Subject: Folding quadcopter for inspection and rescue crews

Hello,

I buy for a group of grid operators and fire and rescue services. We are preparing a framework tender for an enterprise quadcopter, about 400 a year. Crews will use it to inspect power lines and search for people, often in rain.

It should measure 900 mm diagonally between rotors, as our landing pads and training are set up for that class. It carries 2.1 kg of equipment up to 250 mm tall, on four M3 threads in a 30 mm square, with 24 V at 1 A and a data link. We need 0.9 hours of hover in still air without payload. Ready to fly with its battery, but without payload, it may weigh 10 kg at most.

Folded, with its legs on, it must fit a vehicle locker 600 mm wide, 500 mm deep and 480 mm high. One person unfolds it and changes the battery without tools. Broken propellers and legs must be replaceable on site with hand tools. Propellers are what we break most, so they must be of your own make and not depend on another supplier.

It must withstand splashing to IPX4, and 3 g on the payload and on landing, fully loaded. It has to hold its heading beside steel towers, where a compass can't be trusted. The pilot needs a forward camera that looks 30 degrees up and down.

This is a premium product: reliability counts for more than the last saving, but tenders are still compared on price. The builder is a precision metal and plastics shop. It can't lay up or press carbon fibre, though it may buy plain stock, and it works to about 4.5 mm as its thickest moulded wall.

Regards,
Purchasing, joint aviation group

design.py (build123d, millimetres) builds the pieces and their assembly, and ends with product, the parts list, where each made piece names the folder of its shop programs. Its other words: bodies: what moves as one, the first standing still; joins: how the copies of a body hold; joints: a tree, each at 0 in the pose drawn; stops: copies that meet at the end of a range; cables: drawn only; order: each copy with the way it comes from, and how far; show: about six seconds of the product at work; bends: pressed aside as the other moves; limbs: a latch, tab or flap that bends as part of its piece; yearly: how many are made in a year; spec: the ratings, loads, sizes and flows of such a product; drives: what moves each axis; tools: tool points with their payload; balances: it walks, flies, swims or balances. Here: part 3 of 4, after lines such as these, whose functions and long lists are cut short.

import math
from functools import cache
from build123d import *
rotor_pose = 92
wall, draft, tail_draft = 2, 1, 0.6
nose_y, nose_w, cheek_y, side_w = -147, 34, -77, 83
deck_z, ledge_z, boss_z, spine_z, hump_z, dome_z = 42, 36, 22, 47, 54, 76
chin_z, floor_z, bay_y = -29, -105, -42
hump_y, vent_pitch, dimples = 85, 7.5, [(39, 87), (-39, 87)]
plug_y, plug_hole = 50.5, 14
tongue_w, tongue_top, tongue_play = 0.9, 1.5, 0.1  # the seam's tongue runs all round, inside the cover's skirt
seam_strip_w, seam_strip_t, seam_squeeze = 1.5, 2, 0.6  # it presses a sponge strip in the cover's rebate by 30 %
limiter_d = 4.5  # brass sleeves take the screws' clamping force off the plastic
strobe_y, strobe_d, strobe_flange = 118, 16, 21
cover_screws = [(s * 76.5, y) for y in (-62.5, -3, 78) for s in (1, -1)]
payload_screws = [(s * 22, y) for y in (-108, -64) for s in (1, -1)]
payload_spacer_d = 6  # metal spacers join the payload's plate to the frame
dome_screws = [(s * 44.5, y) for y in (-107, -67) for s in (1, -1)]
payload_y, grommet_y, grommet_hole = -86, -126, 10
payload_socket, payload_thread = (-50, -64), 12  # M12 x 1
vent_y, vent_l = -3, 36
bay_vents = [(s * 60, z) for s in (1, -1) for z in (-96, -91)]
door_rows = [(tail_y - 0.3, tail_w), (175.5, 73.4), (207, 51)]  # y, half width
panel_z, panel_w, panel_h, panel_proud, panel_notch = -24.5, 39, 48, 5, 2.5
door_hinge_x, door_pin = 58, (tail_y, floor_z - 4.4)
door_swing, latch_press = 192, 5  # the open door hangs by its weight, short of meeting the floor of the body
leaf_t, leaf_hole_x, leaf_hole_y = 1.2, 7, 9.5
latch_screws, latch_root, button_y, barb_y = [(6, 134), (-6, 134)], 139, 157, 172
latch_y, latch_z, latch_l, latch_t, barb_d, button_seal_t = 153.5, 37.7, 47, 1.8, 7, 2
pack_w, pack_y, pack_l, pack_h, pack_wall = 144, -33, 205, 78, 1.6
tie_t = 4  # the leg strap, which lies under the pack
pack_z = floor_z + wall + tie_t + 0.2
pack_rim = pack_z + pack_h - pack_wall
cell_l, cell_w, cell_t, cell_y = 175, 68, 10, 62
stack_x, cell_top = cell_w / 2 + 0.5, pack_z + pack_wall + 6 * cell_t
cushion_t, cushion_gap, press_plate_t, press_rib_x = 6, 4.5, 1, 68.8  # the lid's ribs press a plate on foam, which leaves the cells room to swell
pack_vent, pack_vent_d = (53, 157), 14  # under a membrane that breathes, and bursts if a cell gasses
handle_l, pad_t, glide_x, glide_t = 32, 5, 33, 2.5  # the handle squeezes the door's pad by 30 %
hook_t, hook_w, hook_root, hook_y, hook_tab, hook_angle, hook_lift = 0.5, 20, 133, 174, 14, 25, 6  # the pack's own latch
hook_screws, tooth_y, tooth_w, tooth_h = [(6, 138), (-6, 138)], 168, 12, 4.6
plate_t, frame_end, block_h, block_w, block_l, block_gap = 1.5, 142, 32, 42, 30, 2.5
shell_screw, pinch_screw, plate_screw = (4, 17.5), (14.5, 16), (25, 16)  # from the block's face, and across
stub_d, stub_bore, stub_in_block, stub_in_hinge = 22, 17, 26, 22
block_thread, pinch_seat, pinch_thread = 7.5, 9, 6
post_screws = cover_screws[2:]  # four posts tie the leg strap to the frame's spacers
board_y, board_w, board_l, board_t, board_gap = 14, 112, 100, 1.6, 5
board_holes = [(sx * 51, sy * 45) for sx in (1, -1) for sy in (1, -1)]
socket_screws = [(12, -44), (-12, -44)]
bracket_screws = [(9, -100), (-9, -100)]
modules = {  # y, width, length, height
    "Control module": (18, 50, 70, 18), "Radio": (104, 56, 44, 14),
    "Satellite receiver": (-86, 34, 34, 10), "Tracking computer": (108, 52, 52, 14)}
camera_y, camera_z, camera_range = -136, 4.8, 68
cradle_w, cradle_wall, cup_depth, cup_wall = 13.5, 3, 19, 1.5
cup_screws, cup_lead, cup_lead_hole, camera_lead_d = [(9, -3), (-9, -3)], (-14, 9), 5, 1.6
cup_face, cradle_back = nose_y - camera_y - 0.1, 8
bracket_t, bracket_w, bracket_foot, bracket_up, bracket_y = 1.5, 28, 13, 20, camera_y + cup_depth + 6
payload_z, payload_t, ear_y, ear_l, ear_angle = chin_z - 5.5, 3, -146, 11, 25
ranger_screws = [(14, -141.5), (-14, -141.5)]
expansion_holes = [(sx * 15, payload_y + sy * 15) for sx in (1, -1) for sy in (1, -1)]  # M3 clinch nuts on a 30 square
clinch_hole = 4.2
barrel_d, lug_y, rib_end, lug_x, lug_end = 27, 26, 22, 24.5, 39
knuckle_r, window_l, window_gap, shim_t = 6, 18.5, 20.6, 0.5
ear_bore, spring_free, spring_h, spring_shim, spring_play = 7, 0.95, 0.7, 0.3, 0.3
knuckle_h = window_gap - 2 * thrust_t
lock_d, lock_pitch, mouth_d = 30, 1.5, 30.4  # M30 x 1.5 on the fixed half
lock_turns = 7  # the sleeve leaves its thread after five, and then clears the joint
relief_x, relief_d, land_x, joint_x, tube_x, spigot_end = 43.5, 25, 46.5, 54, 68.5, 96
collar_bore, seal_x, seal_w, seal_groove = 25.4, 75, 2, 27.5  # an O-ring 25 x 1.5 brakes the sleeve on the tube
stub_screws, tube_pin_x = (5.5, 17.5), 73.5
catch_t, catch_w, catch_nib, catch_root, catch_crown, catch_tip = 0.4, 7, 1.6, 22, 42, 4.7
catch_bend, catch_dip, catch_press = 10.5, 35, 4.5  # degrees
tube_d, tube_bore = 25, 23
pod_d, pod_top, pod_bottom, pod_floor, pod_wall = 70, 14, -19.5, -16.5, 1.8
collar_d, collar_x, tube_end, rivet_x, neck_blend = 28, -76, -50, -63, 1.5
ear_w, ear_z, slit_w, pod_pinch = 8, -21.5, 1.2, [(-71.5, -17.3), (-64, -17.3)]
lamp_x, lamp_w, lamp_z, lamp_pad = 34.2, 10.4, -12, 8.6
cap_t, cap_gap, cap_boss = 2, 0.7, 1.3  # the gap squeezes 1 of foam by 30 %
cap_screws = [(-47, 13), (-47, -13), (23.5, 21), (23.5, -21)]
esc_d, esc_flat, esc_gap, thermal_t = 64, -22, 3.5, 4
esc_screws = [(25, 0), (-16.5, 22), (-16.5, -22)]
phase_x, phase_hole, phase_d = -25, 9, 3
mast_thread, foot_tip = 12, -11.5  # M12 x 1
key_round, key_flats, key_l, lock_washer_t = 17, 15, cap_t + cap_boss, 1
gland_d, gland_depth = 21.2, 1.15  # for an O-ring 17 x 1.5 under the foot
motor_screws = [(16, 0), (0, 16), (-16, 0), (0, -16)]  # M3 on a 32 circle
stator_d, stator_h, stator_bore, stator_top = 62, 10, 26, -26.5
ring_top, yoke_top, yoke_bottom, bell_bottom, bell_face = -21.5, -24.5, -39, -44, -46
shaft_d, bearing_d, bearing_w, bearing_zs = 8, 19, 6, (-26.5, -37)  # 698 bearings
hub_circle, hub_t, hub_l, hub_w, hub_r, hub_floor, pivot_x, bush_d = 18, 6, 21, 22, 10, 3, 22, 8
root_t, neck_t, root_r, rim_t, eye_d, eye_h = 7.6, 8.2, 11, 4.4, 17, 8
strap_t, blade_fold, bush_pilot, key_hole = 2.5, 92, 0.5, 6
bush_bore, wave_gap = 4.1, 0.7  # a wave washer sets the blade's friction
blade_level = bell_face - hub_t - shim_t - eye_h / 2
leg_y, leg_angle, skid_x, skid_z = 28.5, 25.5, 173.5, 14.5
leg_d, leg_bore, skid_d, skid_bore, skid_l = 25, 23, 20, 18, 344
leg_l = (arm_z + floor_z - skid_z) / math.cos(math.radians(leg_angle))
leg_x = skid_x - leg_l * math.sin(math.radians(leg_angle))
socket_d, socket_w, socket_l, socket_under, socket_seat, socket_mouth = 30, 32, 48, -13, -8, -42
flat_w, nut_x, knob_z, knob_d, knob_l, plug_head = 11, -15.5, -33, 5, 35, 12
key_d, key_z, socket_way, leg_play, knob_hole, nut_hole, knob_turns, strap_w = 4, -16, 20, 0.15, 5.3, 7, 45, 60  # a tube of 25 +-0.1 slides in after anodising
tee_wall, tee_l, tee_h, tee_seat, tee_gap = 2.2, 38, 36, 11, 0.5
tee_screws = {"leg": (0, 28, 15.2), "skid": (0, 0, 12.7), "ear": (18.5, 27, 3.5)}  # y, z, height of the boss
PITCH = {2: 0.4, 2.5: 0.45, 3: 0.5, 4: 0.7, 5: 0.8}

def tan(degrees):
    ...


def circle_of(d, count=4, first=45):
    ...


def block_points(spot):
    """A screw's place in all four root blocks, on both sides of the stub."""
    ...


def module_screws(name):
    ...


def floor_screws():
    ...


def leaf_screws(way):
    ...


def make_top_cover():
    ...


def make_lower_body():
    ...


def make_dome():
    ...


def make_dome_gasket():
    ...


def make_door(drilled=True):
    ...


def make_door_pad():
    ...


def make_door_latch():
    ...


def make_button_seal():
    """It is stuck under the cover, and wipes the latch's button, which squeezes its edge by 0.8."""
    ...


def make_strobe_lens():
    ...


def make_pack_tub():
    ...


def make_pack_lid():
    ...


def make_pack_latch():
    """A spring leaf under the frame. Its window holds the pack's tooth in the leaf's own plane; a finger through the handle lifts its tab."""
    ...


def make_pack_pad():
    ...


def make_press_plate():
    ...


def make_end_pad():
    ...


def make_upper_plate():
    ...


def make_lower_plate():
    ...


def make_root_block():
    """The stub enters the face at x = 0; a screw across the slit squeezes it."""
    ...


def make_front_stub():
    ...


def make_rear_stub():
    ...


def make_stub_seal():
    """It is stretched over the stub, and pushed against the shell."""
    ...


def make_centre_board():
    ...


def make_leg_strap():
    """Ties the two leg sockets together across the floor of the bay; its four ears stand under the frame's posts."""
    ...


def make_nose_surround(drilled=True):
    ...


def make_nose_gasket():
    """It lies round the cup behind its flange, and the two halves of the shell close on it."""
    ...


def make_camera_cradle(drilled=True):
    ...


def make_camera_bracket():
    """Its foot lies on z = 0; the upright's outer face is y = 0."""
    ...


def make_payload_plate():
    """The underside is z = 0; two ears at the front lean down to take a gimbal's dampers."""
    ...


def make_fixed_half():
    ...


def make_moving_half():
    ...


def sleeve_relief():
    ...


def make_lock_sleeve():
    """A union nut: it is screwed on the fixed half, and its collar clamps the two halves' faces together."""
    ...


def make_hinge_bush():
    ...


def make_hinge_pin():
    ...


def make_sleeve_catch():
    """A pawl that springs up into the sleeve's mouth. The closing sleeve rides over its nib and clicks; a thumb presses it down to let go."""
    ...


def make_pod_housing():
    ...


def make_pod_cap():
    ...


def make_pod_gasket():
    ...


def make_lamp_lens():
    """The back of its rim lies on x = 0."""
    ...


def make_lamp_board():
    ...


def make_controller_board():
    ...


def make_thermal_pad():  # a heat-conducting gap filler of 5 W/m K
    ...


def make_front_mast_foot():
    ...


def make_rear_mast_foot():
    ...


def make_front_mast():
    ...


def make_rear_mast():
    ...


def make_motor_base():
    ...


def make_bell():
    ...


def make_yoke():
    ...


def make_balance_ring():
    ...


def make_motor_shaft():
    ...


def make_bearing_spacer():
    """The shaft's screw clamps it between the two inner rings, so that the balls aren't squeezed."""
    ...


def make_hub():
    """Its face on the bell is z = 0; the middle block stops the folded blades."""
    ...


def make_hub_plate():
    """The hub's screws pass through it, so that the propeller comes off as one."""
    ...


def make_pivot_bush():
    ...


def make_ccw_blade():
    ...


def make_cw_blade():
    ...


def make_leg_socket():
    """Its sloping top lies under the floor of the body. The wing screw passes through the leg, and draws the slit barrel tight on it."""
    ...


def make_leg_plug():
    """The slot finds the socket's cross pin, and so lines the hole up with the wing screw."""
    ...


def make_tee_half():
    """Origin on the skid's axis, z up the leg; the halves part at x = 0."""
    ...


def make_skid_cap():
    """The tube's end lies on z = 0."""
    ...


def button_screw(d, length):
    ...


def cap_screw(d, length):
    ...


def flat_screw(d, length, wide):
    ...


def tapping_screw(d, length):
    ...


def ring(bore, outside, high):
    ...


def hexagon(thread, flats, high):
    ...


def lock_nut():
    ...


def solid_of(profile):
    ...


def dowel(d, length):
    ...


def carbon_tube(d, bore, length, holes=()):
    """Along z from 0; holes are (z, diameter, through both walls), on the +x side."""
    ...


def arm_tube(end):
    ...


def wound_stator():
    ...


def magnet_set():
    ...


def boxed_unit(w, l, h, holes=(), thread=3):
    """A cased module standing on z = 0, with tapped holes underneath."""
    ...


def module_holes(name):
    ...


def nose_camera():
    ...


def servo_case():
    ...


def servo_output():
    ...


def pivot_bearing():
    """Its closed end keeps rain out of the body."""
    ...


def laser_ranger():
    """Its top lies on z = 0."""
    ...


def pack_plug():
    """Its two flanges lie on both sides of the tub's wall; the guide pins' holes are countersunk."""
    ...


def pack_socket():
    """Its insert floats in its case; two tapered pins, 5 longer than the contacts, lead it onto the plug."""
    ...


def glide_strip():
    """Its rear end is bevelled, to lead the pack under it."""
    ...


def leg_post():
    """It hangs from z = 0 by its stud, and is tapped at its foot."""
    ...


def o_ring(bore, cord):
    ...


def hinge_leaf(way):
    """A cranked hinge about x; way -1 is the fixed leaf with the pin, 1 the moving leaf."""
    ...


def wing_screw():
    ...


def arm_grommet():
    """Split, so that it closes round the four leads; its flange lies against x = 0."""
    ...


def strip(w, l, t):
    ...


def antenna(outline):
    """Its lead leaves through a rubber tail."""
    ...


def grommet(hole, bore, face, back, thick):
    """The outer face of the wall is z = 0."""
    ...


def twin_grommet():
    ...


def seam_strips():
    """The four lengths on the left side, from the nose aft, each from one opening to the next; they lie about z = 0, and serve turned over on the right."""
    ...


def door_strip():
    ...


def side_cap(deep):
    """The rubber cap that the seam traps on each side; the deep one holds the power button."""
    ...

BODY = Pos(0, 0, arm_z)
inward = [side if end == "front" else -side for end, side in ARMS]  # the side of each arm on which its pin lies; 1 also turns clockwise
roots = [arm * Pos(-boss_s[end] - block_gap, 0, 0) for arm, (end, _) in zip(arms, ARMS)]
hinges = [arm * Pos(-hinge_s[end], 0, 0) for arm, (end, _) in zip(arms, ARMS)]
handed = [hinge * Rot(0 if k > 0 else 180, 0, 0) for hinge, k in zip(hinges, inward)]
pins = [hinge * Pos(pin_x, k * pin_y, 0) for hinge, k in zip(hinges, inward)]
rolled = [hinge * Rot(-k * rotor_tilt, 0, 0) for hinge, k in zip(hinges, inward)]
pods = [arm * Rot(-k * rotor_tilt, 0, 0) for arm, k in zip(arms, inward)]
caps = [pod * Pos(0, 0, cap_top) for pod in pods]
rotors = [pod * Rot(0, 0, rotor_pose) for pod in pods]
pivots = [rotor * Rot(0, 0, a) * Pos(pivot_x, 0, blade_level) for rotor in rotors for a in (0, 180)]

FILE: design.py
legs = [BODY * Pos(side * leg_x, leg_y, floor_z) * Rot(0, -side * leg_angle, 0) for side in (1, -1)]
struts = [legs[0], legs[1] * Rot(0, 0, 180)]
tees = [strut * Pos(0, 0, -leg_l) for strut in struts]
NOSE = BODY * Pos(0, camera_y, camera_z)
HOOK = BODY * Pos(0, hook_y, -block_h / 2 - plate_t - hook_t) * Rot(0, 0, 90)
OVER, X_UP, Y_UP = Rot(180, 0, 0), Rot(0, 90, 0), Rot(-90, 0, 0)  # turn a part's +z to -z, +x and +y
knobs = [strut * Pos(socket_w / 2, 0, knob_z) * X_UP for strut in struts]
plate_top, plate_inner = block_h / 2 + plate_t, block_h / 2
board_z, esc_z = -plate_inner + board_gap, pod_floor + esc_gap
bms_z = cell_top + cushion_gap + press_plate_t
seam_sides = [BODY * Pos(0, 0, tongue_top - seam_squeeze + seam_strip_t / 2) * Rot(0, turn, 0) for turn in (0, 180)]
bay_vent_z = (bay_vents[0][1] + bay_vents[1][1]) / 2
tee_bolts = [(k, z, high) for y, z, high in tee_screws.values() for k in sorted({y, -y})]
leg_tube_l = leg_l - tee_seat + socket_seat - plug_head
post_l = -plate_top - floor_z - wall - tie_t
blade_under, button_depth = -eye_h / 2 - shim_t - wave_gap, 10


def spots(points, z, turn=Location()):
    return [BODY * Pos(x, y, z) * turn for x, y in points]


if __name__ == "__main__":
    m3x6, m3x8, m3x10, m3_nut = button_screw(3, 6), button_screw(3, 8), button_screw(3, 10), lock_nut()
    sunk_m3x8, small_tapper = flat_screw(3, 8, 6.72), tapping_screw(2.2, 6.5)
    lens, housing, cap, base, bell = make_lamp_lens(), make_pod_housing(), make_pod_cap(), make_motor_base(), make_bell()
    block, fixed, moving, sleeve = make_root_block(), make_fixed_half(), make_moving_half(), make_lock_sleeve()
    pin, catch, seal, shaft = make_hinge_pin(), make_sleeve_catch(), make_stub_seal(), make_motor_shaft()
    yoke, balance, hub, hub_plate, bush = make_yoke(), make_balance_ring(), make_hub(), make_hub_plate(), make_pivot_bush()
    cw_blade, ccw_blade, tee, skid_cap, plug = make_cw_blade(), make_ccw_blade(), make_tee_half(), make_skid_cap(), make_leg_plug()
    controller, lamp, pad = make_controller_board(), make_lamp_board(), make_thermal_pad()
    stator, magnets = wound_stator(), magnet_set()
    nose_strip, cheek_strip, side_strip, tail_strip = seam_strips()

    def each(places, piece):
        return [place * piece for place in places]

    assembly = Compound(children=[
        BODY * Pos(0, 0, -plate_top) * make_lower_plate(),  # Lower frame plate-1
        BODY * Pos(0, 0, plate_inner) * make_upper_plate(),  # Upper frame plate-1
        *each(roots, block),  # Root block
        *each([r * Pos(-pinch_screw[0], pinch_screw[1], plate_inner - pinch_seat) for r in roots], cap_screw(3, 12)),  # Block pinch screw
        *each([r * Pos(-pinch_screw[0], 0, stub_bore / 2 + 0.3) for r in roots], dowel(3, 6)),  # Stub pin
        *each(spots(cover_screws + payload_screws, -plate_inner, Rot(0, 0, 30)), hexagon(3, 5.5, block_h)),  # Frame spacer
        *each(spots(block_points(plate_screw) + cover_screws[:2], -plate_top, OVER), m3x8),  # Lower plate screw
        *each(spots(post_screws, -plate_top, Rot(0, 0, 30)), leg_post()),  # Leg post
        *each(spots(block_points(plate_screw) + payload_screws, plate_top), m3x8),  # Upper plate screw
        BODY * Pos(0, board_y, board_z) * make_centre_board(),  # Centre board-1
        *each(spots([(x, board_y + y) for x, y in board_holes], -plate_inner), ring(3.2, 6, board_gap)),  # Board spacer
        *each(spots([(x, board_y + y) for x, y in board_holes], -plate_top, OVER), button_screw(3, 14)),  # Board screw
        *each(spots([(x, board_y + y) for x, y in board_holes], board_z + board_t), m3_nut),  # Board nut
        BODY * Pos(0, modules["Control module"][0], plate_top) * boxed_unit(*modules["Control module"][1:], module_holes("Control module")),  # Control module-1
        BODY * Pos(0, modules["Radio"][0], plate_top) * boxed_unit(*modules["Radio"][1:], module_holes("Radio")),  # Radio-1
        BODY * Pos(0, modules["Satellite receiver"][0], plate_top) * boxed_unit(*modules["Satellite receiver"][1:], module_holes("Satellite receiver")),  # Satellite receiver-1
        BODY * Pos(0, modules["Tracking computer"][0], -plate_inner) * boxed_unit(*modules["Tracking computer"][1:], module_holes("Tracking computer")),  # Tracking computer-1
        *each(spots([p for name in list(modules)[:3] for p in module_screws(name)], plate_inner, OVER) + spots(module_screws("Tracking computer"), -plate_top, OVER), m3x6),  # Module screw
        *each(spots([(glide_x, 98), (-glide_x, 98)], -plate_top), glide_strip()),  # Glide strip
        HOOK * make_pack_latch(),  # Pack latch-1
        *each(spots(hook_screws, -plate_top - hook_t, OVER), m3x8),  # Pack latch screw
        *each(spots(hook_screws, -plate_inner), m3_nut),  # Pack latch nut
        BODY * pack_socket(),  # Battery socket-1
        *each(spots(socket_screws, -plate_inner), m3x8),  # Socket screw
        NOSE * make_nose_surround(),  # Nose surround-1
        NOSE * Pos(0, cup_face, 0) * Y_UP * make_nose_gasket(),  # Nose gasket-1
        NOSE * Pos(cup_lead[0], cup_depth, cup_lead[1]) * Y_UP * grommet(cup_lead_hole, camera_lead_d, 7.5, 7.5, cup_wall),  # Camera grommet-1
        NOSE * pivot_bearing(),  # Pivot bearing-1
        NOSE * make_camera_cradle(),  # Camera cradle-1
        NOSE * nose_camera(),  # Nose camera-1
        NOSE * servo_case(),  # Tilt servo-1
        NOSE * servo_output(),  # Tilt servo shaft-1
        NOSE * Pos(-cradle_w - 11.1, 0, 0) * X_UP * dowel(4, 14),  # Camera pivot-1
        *each([NOSE * Pos(side * cradle_w, 0, 0) * Rot(0, side * 90, 0) for side in (1, -1)], ring(4.2, 10, 7.5)),  # Trunnion sleeve
        BODY * Pos(0, bracket_y, -plate_inner) * make_camera_bracket(),  # Camera bracket-1
        *each([BODY * Pos(x, bracket_y + bracket_t, camera_z + z) * Y_UP for x, z in cup_screws], small_tapper),  # Surround screw
        *each(spots(bracket_screws, -plate_inner + bracket_t), m3x8),  # Bracket screw
        *each(spots(bracket_screws, -plate_top, OVER), m3_nut),  # Bracket nut
        BODY * make_lower_body(),  # Lower body-1
        BODY * make_top_cover(),  # Top cover-1
        *each(seam_sides, nose_strip),  # Nose seam seal
        *each(seam_sides, cheek_strip),  # Cheek seam seal
        *each(seam_sides, side_strip),  # Side seam seal
        *each(seam_sides, tail_strip),  # Tail seam seal
        *each(spots(block_points(shell_screw), -plate_top - 2, OVER), m3x10),  # Body screw
        *each(spots(block_points(shell_screw) + cover_screws, plate_top + 2), m3x10),  # Cover screw
        *each(spots(block_points(shell_screw), -plate_top - 2) + spots(floor_screws() + post_screws, floor_z) + spots(block_points(shell_screw) + cover_screws, plate_top), ring(3.2, limiter_d, 2)),  # Compression limiter
        BODY * Pos(side_w, plug_y, 0) * X_UP * side_cap(button_depth),  # Power button-1
        BODY * Pos(-side_w, plug_y, 0) * Rot(0, -90, 0) * side_cap(wall + 2),  # Side plug-1
        BODY * Pos(0, vent_y, hump_z - wall) * strip(28, vent_l + 10, 0.3),  # Top vent mesh-1
        BODY * Plane((0, hump_y - 3.84, (spine_z + hump_z) / 2 - wall), x_dir=(1, 0, 0), z_dir=(0, 7, 6)).location * strip(40, 8.5, 0.3),  # Rear vent mesh-1
        *each([BODY * Pos(x, bay_y + wall - bay_vent_z * tan(draft), bay_vent_z) * Rot(90 + draft, 0, 0) for x, _ in bay_vents[::2]], strip(14, 13, 0.3)),  # Bay vent mesh
        BODY * Pos(0, grommet_y, chin_z) * OVER * twin_grommet(),  # Payload grommet-1
        BODY * Pos(*payload_socket, chin_z) * solid_of([(0, -3), (10.5, -3), (10.5, -9), (14, -9), (14, -2), (17, -2), (17, 0), (payload_thread, 0), (payload_thread, 9.5), (0, 9.5)]),  # Payload socket-1
        BODY * Pos(*payload_socket, chin_z + wall) * hexagon(payload_thread, 18, 6),  # Payload socket nut-1
        BODY * make_dome(),  # Dome-1
        BODY * Pos(0, 0, deck_z) * make_dome_gasket(),  # Dome gasket-1
        *each(spots(dome_screws, deck_z - wall, OVER), tapping_screw(2.9, 9.5)),  # Dome screw
        BODY * Pos(0, -108, deck_z) * boxed_unit(22, 22, 7),  # Compass-1
        BODY * Pos(0, -58, deck_z) * boxed_unit(32, 24, 7),  # Identification module-1
        BODY * Pos(0, strobe_y, spine_z) * make_strobe_lens(),  # Strobe lens-1
        BODY * Pos(0, strobe_y, spine_z - 4.1) * solid_of([(0, 0), (15.8, 0), (15.8, 1.6), (8, 1.6), (8, 4), (5, 6.5), (0, 7)]),  # Strobe lamp-1
        BODY * make_door_latch(),  # Door latch-1
        BODY * Pos(0, button_y, spine_z - wall - button_seal_t) * make_button_seal(),  # Button seal-1
        *each(spots(latch_screws, latch_z, OVER), small_tapper),  # Latch screw
        BODY * make_door(),  # Battery door-1
        BODY * door_strip(),  # Door seal-1
        BODY * Pos(0, door_rows[-1][0] + panel_proud - 2.5 - wall - pad_t, -24) * Y_UP * make_door_pad(),  # Door pad-1
        *each([BODY * Pos(side * door_hinge_x, *door_pin) for side in (1, -1)], hinge_leaf(-1)),  # Door hinge
        *each([BODY * Pos(side * door_hinge_x, *door_pin) for side in (1, -1)], hinge_leaf(1)),  # Door hinge leaf
        *each(spots(leaf_screws(-1), floor_z, OVER) + spots(leaf_screws(1), floor_z + 0.1, OVER), solid_of([(3, -4), (4, -4), (4, 0), (3, 0)])),  # Hinge insert
        *each(spots(leaf_screws(-1) + leaf_screws(1), floor_z - leaf_t, OVER), button_screw(3, 5)),  # Hinge screw
        BODY * Pos(0, 0, payload_z) * make_payload_plate(),  # Payload plate-1
        *each(spots(expansion_holes, payload_z + payload_t), solid_of([(3, -0.9), (clinch_hole, -0.9), (clinch_hole, 0), (6.3, 0), (6.3, 1.5), (3, 1.5)])),  # Payload nut
        *each(spots(payload_screws, payload_z + payload_t), ring(3.2, payload_spacer_d, -plate_top - payload_z - payload_t)),  # Payload spacer
        *each(spots(payload_screws, payload_z + 0.05, OVER), flat_screw(3, 25, 6.72)),  # Payload screw
        BODY * Pos(0, 0, payload_z) * laser_ranger(),  # Laser ranger-1
        *each(spots(ranger_screws, payload_z + payload_t), button_screw(2.5, 6)),  # Ranger screw
        BODY * make_pack_tub(),  # Battery tub-1
        BODY * make_pack_lid(),  # Battery lid-1
        *each([BODY * Pos(side * stack_x, cell_y, pack_z + pack_wall + k * cell_t) for k in range(6) for side in (1, -1)], boxed_unit(cell_w, cell_l, cell_t)),  # Cell
        BODY * Pos(0, cell_y, cell_top) * make_pack_pad(),  # Cell pad-1
        *each([BODY * Pos(side * stack_x, cell_y + k * cell_l / 2, cell_top - 3 * cell_t) * Rot(-k * 90, 0, 0) for side in (1, -1) for k in (1, -1)], make_end_pad()),  # Cell end pad
        BODY * Pos(0, cell_y, cell_top + cushion_gap) * make_press_plate(),  # Cell plate-1
        BODY * Pos(*pack_vent, pack_rim + pack_wall) * solid_of([(0, 0), (pack_vent_d + 8, 0), (pack_vent_d + 8, 0.3), (0, 0.3)]),  # Battery vent-1
        BODY * Pos(0, cell_y, bms_z) * boxed_unit(100, 130, 8),  # Battery management board-1
        BODY * pack_plug(),  # Battery plug-1
        *each(hinges[:2], make_front_stub()),  # Front stub
        *each(hinges[2:], make_rear_stub()),  # Rear stub
        *each([r * Pos(block_gap - 0.5, 0, 0) * X_UP for r in roots], seal),  # Stub seal
        *each([r * Pos(-block_l, 0, 0) for r in roots] + [p * Pos(tube_end, 0, 0) for p in pods], arm_grommet()),  # Arm grommet
        *each(handed, fixed),  # Fixed hinge half
        *each([h * Pos(x, 0, barrel_d / 2 + catch_t) for h in hinges for x in stub_screws], ring(2.7, 6, 0.5)),  # Stub washer
        *each([h * Pos(x, 0, barrel_d / 2 + catch_t + 0.5) for h in hinges for x in stub_screws], cap_screw(2.5, 6)),  # Stub screw
        *each(handed, moving),  # Moving hinge half
        *each([p * Pos(0, 0, -window_gap / 2) for p in pins], make_hinge_bush()),  # Hinge bush
        *each([p * Pos(0, 0, knuckle_h / 2) for p in pins], ring(5.1, 10, spring_shim)),  # Hinge washer
        *each([p * Pos(0, 0, knuckle_h / 2 + spring_shim + k * spring_h) for p in pins for k in (0, 1)], ring(5.2, 12, spring_h)),  # Hinge spring
        *each([p * Pos(0, 0, barrel_d / 2) for p in pins], pin),  # Hinge pin
        *each([p * Pos(0, 0, -barrel_d / 2) * OVER for p in pins], ring(3.2, 9, 0.8)),  # Pin washer
        *each([p * Pos(0, 0, -barrel_d / 2 - 0.8) * OVER for p in pins], m3x6),  # Pin screw
        *each([h * Pos(0, 0, barrel_d / 2) for h in hinges], catch),  # Sleeve catch
        *each(hinges, sleeve),  # Lock sleeve
        *each([h * Pos(seal_x + seal_w / 2, 0, 0) * X_UP for h in hinges], o_ring(tube_d, 1.5)),  # Sleeve ring
        *each([r * Pos(tube_x, 0, 0) * X_UP * Rot(0, 0, 180) for r in rolled[:2]], arm_tube("front")),  # Front arm tube
        *each([r * Pos(tube_x, 0, 0) * X_UP * Rot(0, 0, 180) for r in rolled[2:]], arm_tube("rear")),  # Rear arm tube
        *each([r * Pos(tube_pin_x, 0, tube_d / 2 - 4.05) for r in rolled], dowel(2, 4)),  # Tube pin
        *each(pods, housing),  # Pod housing
        *each([p * Pos(x, ear_w / 2, z) * Y_UP for p in pods for x, z in pod_pinch], cap_screw(2.5, 8)),  # Pod pinch screw
        *each([p * Pos(rivet_x, 0, collar_d / 2) for p in pods], solid_of([(0, -3.9), (2.4, -3.5), (3.5, -2.7), (2, -2.7), (2, 0), (3.5, 0), (2.4, 0.8), (0, 1.2)])),  # Pod rivet
        *each([p * Pos(phase_x, 0, pod_floor) for p in pods], grommet(phase_hole, 7, 10.8, 10.8, pod_floor - pod_bottom)),  # Motor grommet
        *each([p * Pos(0, 0, pod_floor) for p in pods], pad),  # Thermal pad
        *each([p * Pos(x, y, pod_floor) for p in pods for x, y in esc_screws], ring(2.7, 5, esc_gap)),  # Controller spacer
        *each([p * Pos(0, 0, esc_z) for p in pods], controller),  # Controller board
        *each([p * Pos(x, y, esc_z + board_t) for p in pods for x, y in esc_screws], ring(2.7, 6, 0.5)),  # Controller washer
        *each([p * Pos(x, y, esc_z + board_t + 0.5) for p in pods for x, y in esc_screws], cap_screw(2.5, 8)),  # Controller screw
        *each([p * Pos(lamp_x, 0, 0) for p in pods[:2]], lens),  # Red lens
        *each([p * Pos(lamp_x, 0, 0) for p in pods[2:]], lens),  # Green lens
        *each([p * Pos(lamp_x - 3.5, 0, 0.4) * X_UP * Rot(0, 0, 90) for p in pods], lamp),  # Lamp board
        *each([p * Pos(0, 0, pod_top) for p in pods], make_pod_gasket()),  # Pod gasket
        *each([p * Pos(0, 0, pod_top + cap_gap) for p in pods], cap),  # Pod cap
        *each([c * Pos(x, y, 0) for c in caps for x, y in cap_screws], flat_screw(2, 6, 3.98)),  # Cap screw
        *each(caps[:2], make_front_mast_foot()),  # Front mast foot
        *each(caps[2:], make_rear_mast_foot()),  # Rear mast foot

        *each([c * Pos(0, 0, -gland_depth / 2) for c in caps], o_ring(key_round, 1.5)),  # Mast seal
        *each([c * Pos(0, 0, -key_l - lock_washer_t) for c in caps], ring(13, 20.5, lock_washer_t)),  # Mast washer
        *each([c * Pos(0, 0, -key_l - lock_washer_t - 6) for c in caps], hexagon(mast_thread, 18, 6)),  # Mast nut
        *each([c * Pos(0, 0, 2) for c in caps[:2]], antenna([(19, 0), (19, 6), (18, 7), (18, 48)])),  # Satellite antenna
        *each([c * Pos(0, 0, 2) for c in caps[2:]], antenna([(11, 0), (11, 8), (7, 10), (7, 56)])),  # Radio antenna
        *each(caps[:2], make_front_mast()),  # Front mast
        *each(caps[2:], make_rear_mast()),  # Rear mast
        *each(pods, base),  # Motor base
        *each([p * Pos(x, y, pod_floor - 0.05) for p in pods for x, y in motor_screws], sunk_m3x8),  # Motor screw
        *each([p * Pos(0, 0, stator_top) for p in pods], stator),  # Stator
        *each([p * Pos(0, 0, z) for p in pods for z in bearing_zs], ring(11.5, bearing_d, bearing_w)),  # Bearing outer ring
        *each([p * Pos(0, 0, z) for p in rotors for z in bearing_zs], ring(shaft_d, 11.5, bearing_w)),  # Bearing inner ring
        *each([r * Pos(0, 0, bearing_zs[1] + bearing_w) for r in rotors], make_bearing_spacer()),  # Bearing spacer
        *each(rotors, bell),  # Bell
        *each(rotors, shaft),  # Motor shaft
        *each(rotors, yoke),  # Magnet yoke
        *each([r * Pos(0, 0, yoke_bottom + 1.5) for r in rotors], magnets),  # Magnet set
        *each(rotors, balance),  # Balance ring
        *each([r * Pos(0, 0, bearing_zs[0] + bearing_w) for r in rotors], ring(4.3, 11, 0.8)),  # Shaft washer
        *each([r * Pos(0, 0, bearing_zs[0] + bearing_w + 0.8) for r in rotors], button_screw(4, 6)),  # Shaft screw
        *each([r * Pos(0, 0, bell_face) for r in rotors], hub),  # Propeller hub
        *each([r * Pos(x, y, bell_face - hub_floor) * OVER for r in rotors for x, y in circle_of(hub_circle)], cap_screw(3, 8)),  # Hub screw
        *each([p for j, p in enumerate(pivots) if inward[j // 2] > 0], cw_blade),  # Clockwise blade
        *each([p for j, p in enumerate(pivots) if inward[j // 2] < 0], ccw_blade),  # Anticlockwise blade
        *each([p * Pos(0, 0, z) for p in pivots for z in (eye_h / 2, -eye_h / 2 - shim_t)], ring(bush_d + 0.1, eye_d, shim_t)),  # Blade washer
        *each([p * Pos(0, 0, blade_under) for p in pivots], ring(8.4, 16, wave_gap)),  # Wave washer
        *each([p * Pos(0, 0, blade_under) for p in pivots], bush),  # Pivot bush
        *each([r * Pos(0, 0, blade_level + blade_under - strap_t) for r in rotors], hub_plate),  # Hub plate
        *each([p * Pos(0, 0, blade_under - strap_t) * OVER for p in pivots], button_screw(4, 18)),  # Pivot screw
        *each(struts, make_leg_socket()),  # Leg socket
        *each([s * Pos(-15, 0, key_z) * X_UP for s in struts], dowel(key_d, 30)),  # Socket pin
        *each([s * Pos(nut_x, 0, knob_z) * Rot(0, -90, 0) for s in struts], solid_of([(knob_d, -2.5), (nut_hole, -2.5), (nut_hole, 0), (10, 0), (10, 2.5), (8, 3.5), (knob_d, 3.5)])),  # Socket nut
        BODY * Pos(0, leg_y, floor_z + wall) * make_leg_strap(),  # Leg strap-1
        *each(spots(floor_screws(), floor_z + wall + tie_t - 0.05), flat_screw(3, 12, 6.72)),  # Strap screw
        *each(spots(post_screws, floor_z, OVER), button_screw(3, 12)),  # Post screw
        *each(knobs, wing_screw()),  # Wing screw
        *each([s * Pos(0, 0, socket_seat) for s in struts], plug),  # Leg plug
        *each([t * Pos(0, 0, tee_seat) for t in tees], carbon_tube(leg_d, leg_bore, leg_tube_l, [(tee_screws["leg"][1] - tee_seat, 3.2, True), (leg_l + knob_z - tee_seat, knob_hole, True)])),  # Leg tube
        *each([t * Pos(0, -skid_l / 2, 0) * Y_UP for t in tees], carbon_tube(skid_d, skid_bore, skid_l, [(skid_l / 2, 3.2, True)])),  # Skid tube
        *each([t * Rot(0, 0, a) for t in tees for a in (0, 180)], tee),  # Tee half
        *each([t * Pos(high, y, z) * X_UP for t in tees for y, z, high in tee_bolts[:1]], button_screw(3, 35)),  # Tee leg bolt
        *each([t * Pos(high, y, z) * X_UP for t in tees for y, z, high in tee_bolts[1:2]], button_screw(3, 30)),  # Tee skid bolt
        *each([t * Pos(high, y, z) * X_UP for t in tees for y, z, high in tee_bolts[2:]], button_screw(3, 12)),  # Tee ear screw
        *each([t * Pos(-high, y, z) * Rot(0, -90, 0) for t in tees for y, z, high in tee_bolts], m3_nut),  # Tee nut
        *each([t * Rot(0, 0, a) * Pos(0, skid_l / 2, 0) * Y_UP for t in tees for a in (0, 180)], skid_cap),  # Skid cap
    ])


# ---- The product
def point(place, x=0, y=0, z=0):
    return [round(v, 3) for v in (place * Pos(x, y, z)).position]


def way(place, x=0, y=0, z=0):
    return [round(v, 5) for v in (place * Pos(x, y, z)).position - place.position]


def copies(name, count, first=0):
    return [f"{name}-{first + k + 1}" for k in range(count)]


def of(i, name, count=1):
    """The copies of a piece that belong to arm or leg i."""
    return copies(name, count, i * count)


def one(i, name):
    return f"{name}-{i + 1}"


def paired(i, front, rear):
    return one(i % 2, front if i < 2 else rear)


def blades_of(i):
    return copies("Clockwise blade" if inward[i] > 0 else "Anticlockwise blade", 2, 2 * (i // 2))


def put(names, come=None, travel=30):
    step = {"put": names if isinstance(names, list) else [names]}
    return step | {"from": list(come), "travel": travel} if come else step


def made(folder, material, finish, **more):
    return {"folder": folder, "material": material, "finish": finish, **more}


def bought(name, finish, grams, **more):
    return {"bought": name, "finish": finish, "grams": grams, **more}


def thread(male, d, pitch, start, end):
    return {"male": male, "d": d, "pitch": pitch, "from": list(start), "to": list(end)}


def tapped(holes, z, depth, d=3):
    return [thread(False, d, PITCH[d], (x, y, z), (x, y, z + depth)) for x, y in holes]


SHELL, BLACK, CARBON, NYLON = "#2b2b2d plastic", "#1d1d1f anodised", "#2e2e30 plastic", "#1d1d1f plastic"
ALU, HARD_ALU, UP_, DOWN_ = "aluminium 6061-T6", "aluminium 7075-T6", (0, 0, 1), (0, 0, -1)
foot_thread = [thread(True, mast_thread, 1, (0, 0, foot_tip), (0, 0, -key_l - 2))]
pieces = {
    "Lower body": made("lower_body", "PC-ABS", SHELL), "Top cover": made("top_cover", "PC-ABS", SHELL),
    "Dome": made("dome", "PC-ABS", SHELL), "Dome gasket": made("dome_gasket", "foam", "black rubber"),
    "Battery door": made("door", "PC-ABS", SHELL), "Door pad": made("door_pad", "foam", "black rubber"),
    "Door latch": made("door_latch", "acetal (POM)", NYLON), "Strobe lens": made("strobe_lens", "PC", "clear"),
    "Battery tub": made("pack_tub", "PC-ABS V0", NYLON), "Battery lid": made("pack_lid", "PC-ABS V0", NYLON),
    "Cell pad": made("pack_pad", "foam", "black rubber"), "Button seal": made("button_seal", "foam", "black rubber"),
    "Cell end pad": made("end_pad", "foam", "black rubber"), "Cell plate": made("press_plate", "PC V0", NYLON),
    "Nose gasket": made("nose_gasket", "foam", "black rubber"), "Hinge bush": made("hinge_bush", "phenolic laminate", NYLON),
    "Pack latch": made("pack_latch", "stainless spring steel 301", "stainless steel"),
    "Upper frame plate": made("upper_plate", ALU, BLACK), "Lower frame plate": made("lower_plate", ALU, BLACK),
    "Root block": made("root_block", ALU, BLACK), "Front stub": made("front_stub", ALU, BLACK), "Rear stub": made("rear_stub", ALU, BLACK),
    "Stub seal": made("stub_seal", "rubber EPDM", "black rubber"), "Centre board": made("centre_board", "FR4", "green"),
    "Leg strap": made("leg_strap", HARD_ALU, BLACK), "Nose surround": made("nose_surround", "PC-ABS", NYLON),
    "Camera cradle": made("camera_cradle", "PC-ABS", SHELL), "Camera bracket": made("camera_bracket", "aluminium 5052-H32", "aluminium"),
    "Payload plate": made("payload_plate", "aluminium 5052-H32", BLACK),
    "Fixed hinge half": made("fixed_half", ALU, BLACK, threads=[thread(True, lock_d, lock_pitch, (land_x, 0, 0), (joint_x, 0, 0))]),
    "Moving hinge half": made("moving_half", HARD_ALU, BLACK),
    "Lock sleeve": made("lock_sleeve", HARD_ALU, BLACK, threads=[thread(False, lock_d, lock_pitch, (land_x + 1, 0, 0), (sleeve_relief()[0], 0, 0))]),
    "Hinge pin": made("hinge_pin", "stainless steel 303", "blackened steel"),
    "Sleeve catch": made("sleeve_catch", "stainless spring steel 301", "blackened steel"),
    "Pod housing": made("pod_housing", ALU, BLACK), "Pod cap": made("pod_cap", "PC-ABS", NYLON), "Pod gasket": made("pod_gasket", "foam", "black rubber"),
    "Red lens": made("lamp_lens", "PC", "#f0282d plastic"), "Green lens": made("lamp_lens", "PC", "#35e23c plastic"),
    "Lamp board": made("lamp_board", "FR4", "green"), "Controller board": made("controller_board", "FR4", "green"),
    "Thermal pad": made("thermal_pad", "silicone", "grey rubber"),
    "Front mast foot": made("front_mast_foot", ALU, BLACK, threads=foot_thread), "Rear mast foot": made("rear_mast_foot", ALU, BLACK, threads=foot_thread),
    "Front mast": made("front_mast", "ASA", NYLON), "Rear mast": made("rear_mast", "ASA", NYLON),
    "Motor base": made("motor_base", ALU, BLACK), "Bell": made("bell", ALU, "aluminium"),
    "Magnet yoke": made("yoke", "mild steel S235", "#1d1d1f paint"), "Balance ring": made("balance_ring", ALU, "aluminium"),
    "Motor shaft": made("motor_shaft", "stainless steel 303", "stainless steel"), "Bearing spacer": made("bearing_spacer", "stainless steel 303", "stainless steel"),
    "Propeller hub": made("hub", ALU, BLACK), "Hub plate": made("hub_plate", ALU, BLACK),
    "Pivot bush": made("pivot_bush", "stainless steel 303", "stainless steel"),
    "Clockwise blade": made("cw_blade", "PA6-GF30", "#38383a plastic"), "Anticlockwise blade": made("ccw_blade", "PA6-GF30", "#38383a plastic"),
    "Leg socket": made("leg_socket", ALU, BLACK), "Leg plug": made("leg_plug", ALU, BLACK), "Tee half": made("tee_half", "PA6-GF30", NYLON),
    "Skid cap": made("skid_cap", "rubber EPDM", "black rubber"),
    "Front arm tube": bought("carbon twill tube 25 x 23 x 169.5", CARBON, 20, material="carbon fibre"),
    "Rear arm tube": bought("carbon twill tube 25 x 23 x 108.5", CARBON, 13, material="carbon fibre"),
    "Leg tube": bought("carbon twill tube 25 x 23 x 220", CARBON, 26, material="carbon fibre"),
    "Skid tube": bought("carbon twill tube 20 x 18 x 344", CARBON, 32, material="carbon fibre"),
    "Stator": bought("frameless outrunner motor 6210, 130 rpm/V, 48 V 55 A peak", "copper", 135),
    "Magnet set": bought("frameless outrunner motor 6210, 130 rpm/V, 48 V 55 A peak", "nickel", 23),
    "Bearing outer ring": {"bought": "BEARING 698"}, "Bearing inner ring": {"bought": "BEARING 698"},
    "Satellite antenna": bought("helical GNSS antenna L1/L2, 19 x 48", "copper", 11),
    "Radio antenna": bought("dipole antenna 2.4/5 GHz, 11 x 56", NYLON, 5),
    "Control module": bought("flight controller with two damped inertial units, 5 V 3 W", "aluminium", 70, threads=tapped(module_holes("Control module"), 0, 6)),
    "Radio": bought("2.4/5 GHz video and control link, 12 V 6 W", "aluminium", 55, threads=tapped(module_holes("Radio"), 0, 6)),
    "Satellite receiver": bought("dual-antenna RTK receiver, 5 V 1 W", NYLON, 18, threads=tapped(module_holes("Satellite receiver"), 0, 6)),
    "Tracking computer": bought("video tracking computer, 12 V 6 W", "aluminium", 50, threads=tapped(module_holes("Tracking computer"), 0, 6)),
    "Compass": bought("twin magnetometer module, 5 V 0.1 W, self-adhesive", NYLON, 5),
    "Identification module": bought("remote identification transmitter, 5 V 0.3 W, self-adhesive", NYLON, 7),
    "Nose camera": bought("4K camera module 20.5 x 20.5, 12 V 2 W", "#55585c paint", 14),
    "Tilt servo": bought("coreless pancake servo 14 mm with position sensor and splined shaft, 5 V 1 W", NYLON, 5),
    "Tilt servo shaft": bought("coreless pancake servo 14 mm with position sensor and splined shaft, 5 V 1 W", "blackened steel", 1),
    "Laser ranger": bought("laser ranger 12 m, I2C, 5 V 0.4 W", NYLON, 8, threads=tapped(ranger_screws, 0, -5, 2.5)),
    "Strobe lamp": bought("white LED strobe module, 5 V 0.5 W", "chrome", 2),
    "Cell": bought("lithium high-voltage pouch cell 3.95 V 21 Ah, 175 x 68 x 10, 95 A peak", "aluminium", 285),
    "Battery management board": bought("12S protection and balancing board with thermistors, fuse and CAN, 60 A steady, 100 A peak", "#1f6b3a plastic", 75),
    "Battery plug": bought("sealed blade receptacle 2 + 4 poles, flanged, with guide holes, 80 V 100 A", "#d9a520 plastic", 12),
    "Battery socket": bought("blind-mate blade header 2 + 4 poles with two guide pins, floating 1.5 each way, 80 V 100 A", "#d9a520 plastic", 15, threads=tapped(socket_screws, -plate_top, -7.5)),
    "Payload socket": bought("sealed panel socket M12, 4 poles of 6 A and 8 for data", "nickel", 9, threads=[thread(True, payload_thread, 1, (0, 0, 0), (0, 0, 9.5))]),
    "Power button": bought("sealed momentary push button in a rubber grommet 14", "#333335 rubber", 4, material="rubber"),
    "Door hinge": bought("cranked hinge 24 x 28", "blackened steel", 3),
    "Door hinge leaf": bought("cranked hinge 24 x 28", "blackened steel", 3),
    "Side plug": bought("blind grommet 14", "#333335 rubber", 1, material="rubber"),
    "Payload grommet": bought("split grommet 10 for a twin lead 1.6 x 3.4", "black rubber", 0.7, material="rubber"),
    "Camera grommet": bought("split grommet 5 x 1.6", "black rubber", 0.2, material="rubber"),
    "Pivot bearing": bought("closed-end flanged bush 4 x 7, nylon", NYLON, 0.2, material="PA6"),
    **{f"{name} seam seal": bought(f"closed-cell EPDM sponge strip 1.5 x 2, self-adhesive, {length} long", "black rubber", round(length / 1500, 2), material="foam")
       for name, length in (("Nose", 69), ("Cheek", 176), ("Side", 89), ("Tail", 35))},
    "Door seal": bought("closed-cell EPDM sponge strip 2 x 1.5, self-adhesive, 533 long", "black rubber", 0.36, material="foam"),
    "Battery vent": bought("ePTFE breathing and burst membrane 22, opens at 20 kPa, self-adhesive", "white plastic", 0.1, material="PET"),
    "Bay vent mesh": bought("water-repellent polyester vent mesh 14 x 13, self-adhesive", NYLON, 0.05, material="PET"),
    "Motor grommet": bought("grommet 9 x 7", "black rubber", 0.3, material="rubber"),
    "Arm grommet": bought("split grommet 17 for four leads", "black rubber", 1.5, material="rubber"),
    "Top vent mesh": bought("water-repellent polyester vent mesh 28 x 46, self-adhesive", NYLON, 0.2, material="PET"),
    "Rear vent mesh": bought("water-repellent polyester vent mesh 40 x 8.5, self-adhesive", NYLON, 0.1, material="PET"),
    "Glide strip": bought("nylon glide strip 6 x 2.5 x 83, one end bevelled, self-adhesive", "white plastic", 1.4, material="PA6"),
    "Wing screw": bought("wing screw M5x35 with a nylon locking patch", NYLON, 8, threads=[thread(True, knob_d, PITCH[knob_d], (0, 0, 0), (0, 0, -knob_l))]),
    "Socket nut": bought("flanged press nut M5, knurled", "blackened steel", 2, threads=tapped([(0, 0)], -2.5, 6, knob_d)),
    "Trunnion sleeve": bought("spacer 4.2 x 10 x 7.5, nylon", NYLON, 0.5),
    "Frame spacer": bought("hexagon spacer M3x32, aluminium", "aluminium", 1.7, threads=tapped([(0, 0)], 0, block_h)),
    "Leg post": bought("male-female hexagon spacer M3x81.5, 5 across flats, aluminium", "aluminium", 4.7, threads=[thread(True, 3, PITCH[3], (0, 0, 0), (0, 0, 8)), *tapped([(0, 0)], -post_l, 8)]),
    "Compression limiter": bought("knurled compression limiter 3.2 x 4.5 x 2, brass", "brass", 0.13, material="brass"),
    "Payload spacer": bought("knurled compression limiter 3.2 x 6 x 14, aluminium", "aluminium", 0.8, material="aluminium 6061-T6"),
    "Board spacer": bought("spacer 3.2 x 6 x 5, nylon", "white plastic", 0.1),
    "Controller spacer": bought("spacer 2.7 x 5 x 3.5, nylon", "white plastic", 0.1),
    "Hinge washer": bought("shim washer 5 x 10 x 0.3, stainless", "blackened steel", 0.14, material="stainless spring steel 301"),
    "Pin washer": bought("large washer ISO 7093, 3.2 x 9 x 0.8, stainless", "blackened steel", 0.35),
    "Mast washer": bought("serrated lock washer DIN 6798 J, 13 x 20.5 x 1, stainless", "stainless steel", 1.3),
    "Mast seal": {"bought": "ORING 17x1.5", "material": "rubber EPDM"},
    "Wave washer": bought("wave spring washer 8.4 x 16 x 0.25, free height 1.8, 30 N at 0.7, stainless", "blackened steel", 0.3, material="stainless spring steel 301"),
    "Hinge spring": bought("disc spring 12 x 5.2 x 0.6, free height 0.95, stainless", "blackened steel", 0.4, material="stainless spring steel 301"),
    "Sleeve ring": {"bought": "ORING 25x1.5", "material": "rubber EPDM"},
    "Blade washer": bought("PTFE washer 8.1 x 17 x 0.5", NYLON, 0.2, material="PTFE"),
    "Shaft washer": bought("stainless washer 4.3 x 11 x 0.8", "stainless steel", 0.5),
    "Cap screw": bought("countersunk socket screw M2x6", "blackened steel", 0.2, threads=[thread(True, 2, 0.4, (0, 0, -1), (0, 0, -6))]),
    "Hinge insert": {"bought": "INSERT M3x4"}, "Payload nut": {"bought": "CLINCH M3"},
    "Pod rivet": {"bought": "RIVET 2x2.7", "finish": "blackened steel"},  # a blind rivet, set from outside
    # Screws in tapped metal have a dry nylon locking patch, since liquid thread locker cracks the shell's plastic. The shaft's screw passes no torque: the stator drives the bell directly.
    **{name: {"bought": size, "finish": "blackened steel"} for size, names in {
        "ISO7380 M2.5x6": ["Ranger screw"], "ISO7380 M3x5": ["Hinge screw"], "ISO7380 M3x6": ["Module screw", "Pin screw"],
        "ISO7380 M3x8": ["Lower plate screw", "Upper plate screw", "Socket screw", "Bracket screw", "Pack latch screw"],
        "ISO7380 M3x10": ["Body screw", "Cover screw"], "ISO7380 M3x12": ["Tee ear screw", "Post screw"], "ISO7380 M3x14": ["Board screw"],
        "ISO7380 M3x30": ["Tee skid bolt"], "ISO7380 M3x35": ["Tee leg bolt"], "ISO7380 M4x6": ["Shaft screw"], "ISO7380 M4x18": ["Pivot screw"],
        "ISO4762 M2.5x6": ["Stub screw"], "ISO4762 M2.5x8": ["Pod pinch screw", "Controller screw"], "ISO4762 M3x8": ["Hub screw"], "ISO4762 M3x12": ["Block pinch screw"],
        "ISO10642 M3x8": ["Motor screw"], "ISO10642 M3x12": ["Strap screw"], "ISO10642 M3x25": ["Payload screw"],
        "TAPPING 2.2x6.5": ["Surround screw", "Latch screw"], "TAPPING 2.9x9.5": ["Dome screw"],
        "ISO10511 M3": ["Board nut", "Bracket nut", "Tee nut", "Pack latch nut"], "ISO4035 M12x1": ["Mast nut", "Payload socket nut"],
        "ISO7089 M2.5": ["Stub washer", "Controller washer"],
        "ISO2338 2x4": ["Tube pin"], "ISO2338 3x6": ["Stub pin"], "ISO2338 4x14": ["Camera pivot"], "ISO2338 4x30": ["Socket pin"]}.items() for name in names}}

cells, end_pads = copies("Cell", 12), copies("Cell end pad", 4)
seam_seals = [name for length in ("Nose", "Cheek", "Side", "Tail") for name in copies(f"{length} seam seal", 2)]
bodies = {
    "frame": ["Lower frame plate-1"],
    "camera": ["Camera cradle-1", "Nose camera-1", "Tilt servo shaft-1", "Camera pivot-1", *copies("Trunnion sleeve", 2)],
    "door": ["Battery door-1", "Door pad-1", "Door seal-1", *copies("Door hinge leaf", 2), *copies("Hinge insert", 4, 4), *copies("Hinge screw", 4, 4)],
    "battery": ["Battery tub-1", "Battery lid-1", *cells, "Cell pad-1", *end_pads, "Cell plate-1", "Battery vent-1", "Battery management board-1", "Battery plug-1"]}
joins = [
    ["Nose camera-1", "Camera cradle-1", "glue"], ["Tilt servo shaft-1", "Camera cradle-1", "glue"], ["Camera pivot-1", "Camera cradle-1", "glue"],
    ["Tilt servo-1", "Nose surround-1", "glue"], ["Strobe lens-1", "Top cover-1", "glue"], ["Strobe lamp-1", "Strobe lens-1", "glue"],
    ["Pivot bearing-1", "Nose surround-1", "glue"], ["Camera grommet-1", "Nose surround-1", "snap"],
    ["Payload grommet-1", "Lower body-1", "snap"], ["Battery plug-1", "Battery tub-1", "glue"],
    ["Battery lid-1", "Battery tub-1", "weld"],  # ultrasonic; a worn pack is changed whole
    # by their own adhesive backing or by double-sided tape
    *[[name, "Top cover-1", "glue"] for name in ("Compass-1", "Identification module-1", "Top vent mesh-1", "Rear vent mesh-1", "Button seal-1", *seam_seals)],
    *[[mesh, "Lower body-1", "glue"] for mesh in copies("Bay vent mesh", 2)], ["Nose gasket-1", "Nose surround-1", "glue"], ["Battery vent-1", "Battery lid-1", "glue"],
    *[[pad, cells[4 + k // 2], "glue"] for k, pad in enumerate(end_pads)],
    *[[glide, "Lower frame plate-1", "glue"] for glide in copies("Glide strip", 2)], *[[name, "Battery door-1", "glue"] for name in ("Door pad-1", "Door seal-1")],
    ["Cell pad-1", "Cell-11", "glue"], ["Cell pad-1", "Cell-12", "glue"], ["Cell plate-1", "Cell pad-1", "glue"], ["Battery management board-1", "Cell plate-1", "glue"],
    *[[cell, under, "glue"] for cell, under in zip(cells, ["Battery tub-1"] * 2 + cells)],
    *[[sleeve, "Lower body-1" if k < 20 else "Top cover-1", "press"] for k, sleeve in enumerate(copies("Compression limiter", 34))],
    *[[spacer, "Lower body-1", "press"] for spacer in copies("Payload spacer", 4)],
    *[[nut, "Payload plate-1", "press"] for nut in copies("Payload nut", 4)],
    *[[insert, "Lower body-1" if k < 4 else "Battery door-1", "press"] for k, insert in enumerate(copies("Hinge insert", 8))]]  # melted in
joints = [
    {"name": "camera tilt", "type": "hinge", "on": "frame", "moves": "camera", "at": point(NOSE), "axis": [1, 0, 0], "range": [-camera_range / 2, camera_range / 2]},
    {"name": "battery door", "type": "hinge", "on": "frame", "moves": "door", "at": point(BODY, 0, *door_pin), "axis": [-1, 0, 0],
     "range": [0, door_swing], "after": {"door latch": latch_press}, "holds_by": ["Door latch-1", "Battery door-1"]},
    {"name": "battery slide", "type": "slide", "on": "frame", "moves": "battery", "at": point(BODY, 0, cell_y, pack_z), "axis": [0, 1, 0],
     "range": [0, 200], "comes_out": True, "after": {"door latch": latch_press, "battery door": door_swing, "pack latch": hook_lift}, "holds_by": ["Pack latch-1", "Battery lid-1"]}]
stops = [{"joint": "battery door", "at": door_swing, "between": ["Battery door-1", "Lower body-1"]},
         {"joint": "battery slide", "at": 0, "between": ["Battery tub-1", "Lower body-1"]}]
drives = [{"joint": "camera tilt", "by": ["Tilt servo-1", "Tilt servo shaft-1"], "rated": 0.03, "peak": 0.08, "speed": 120}]
limbs = [{"name": "door latch", "of": "Door latch-1", "box": [[-13, latch_root, latch_z - 1], [13, 178, spine_z + 4]],
          "at": point(BODY, 0, latch_root, latch_z + latch_t / 2), "axis": [-1, 0, 0], "range": [0, latch_press]},
         {"name": "pack latch", "of": "Pack latch-1", "box": [[frame_end - hook_y, -hook_w, -1], [hook_tab + 1, hook_w, 10]],
          "at": point(HOOK, frame_end - hook_y, 0, hook_t / 2), "axis": [1, 0, 0], "range": [0, hook_lift]}]
root_steps, arm_steps, propeller_steps, leg_steps = [], [], [], []


def stowed(name):
    """An arm ready to fold: its catch pressed, its sleeve run back, and both blades laid under it."""
    return {f"{name} catch": catch_press, f"{name} lock": 360 * lock_turns, f"{name} blade 1": 180 - rotor_pose, f"{name} blade 2": rotor_pose - 180}
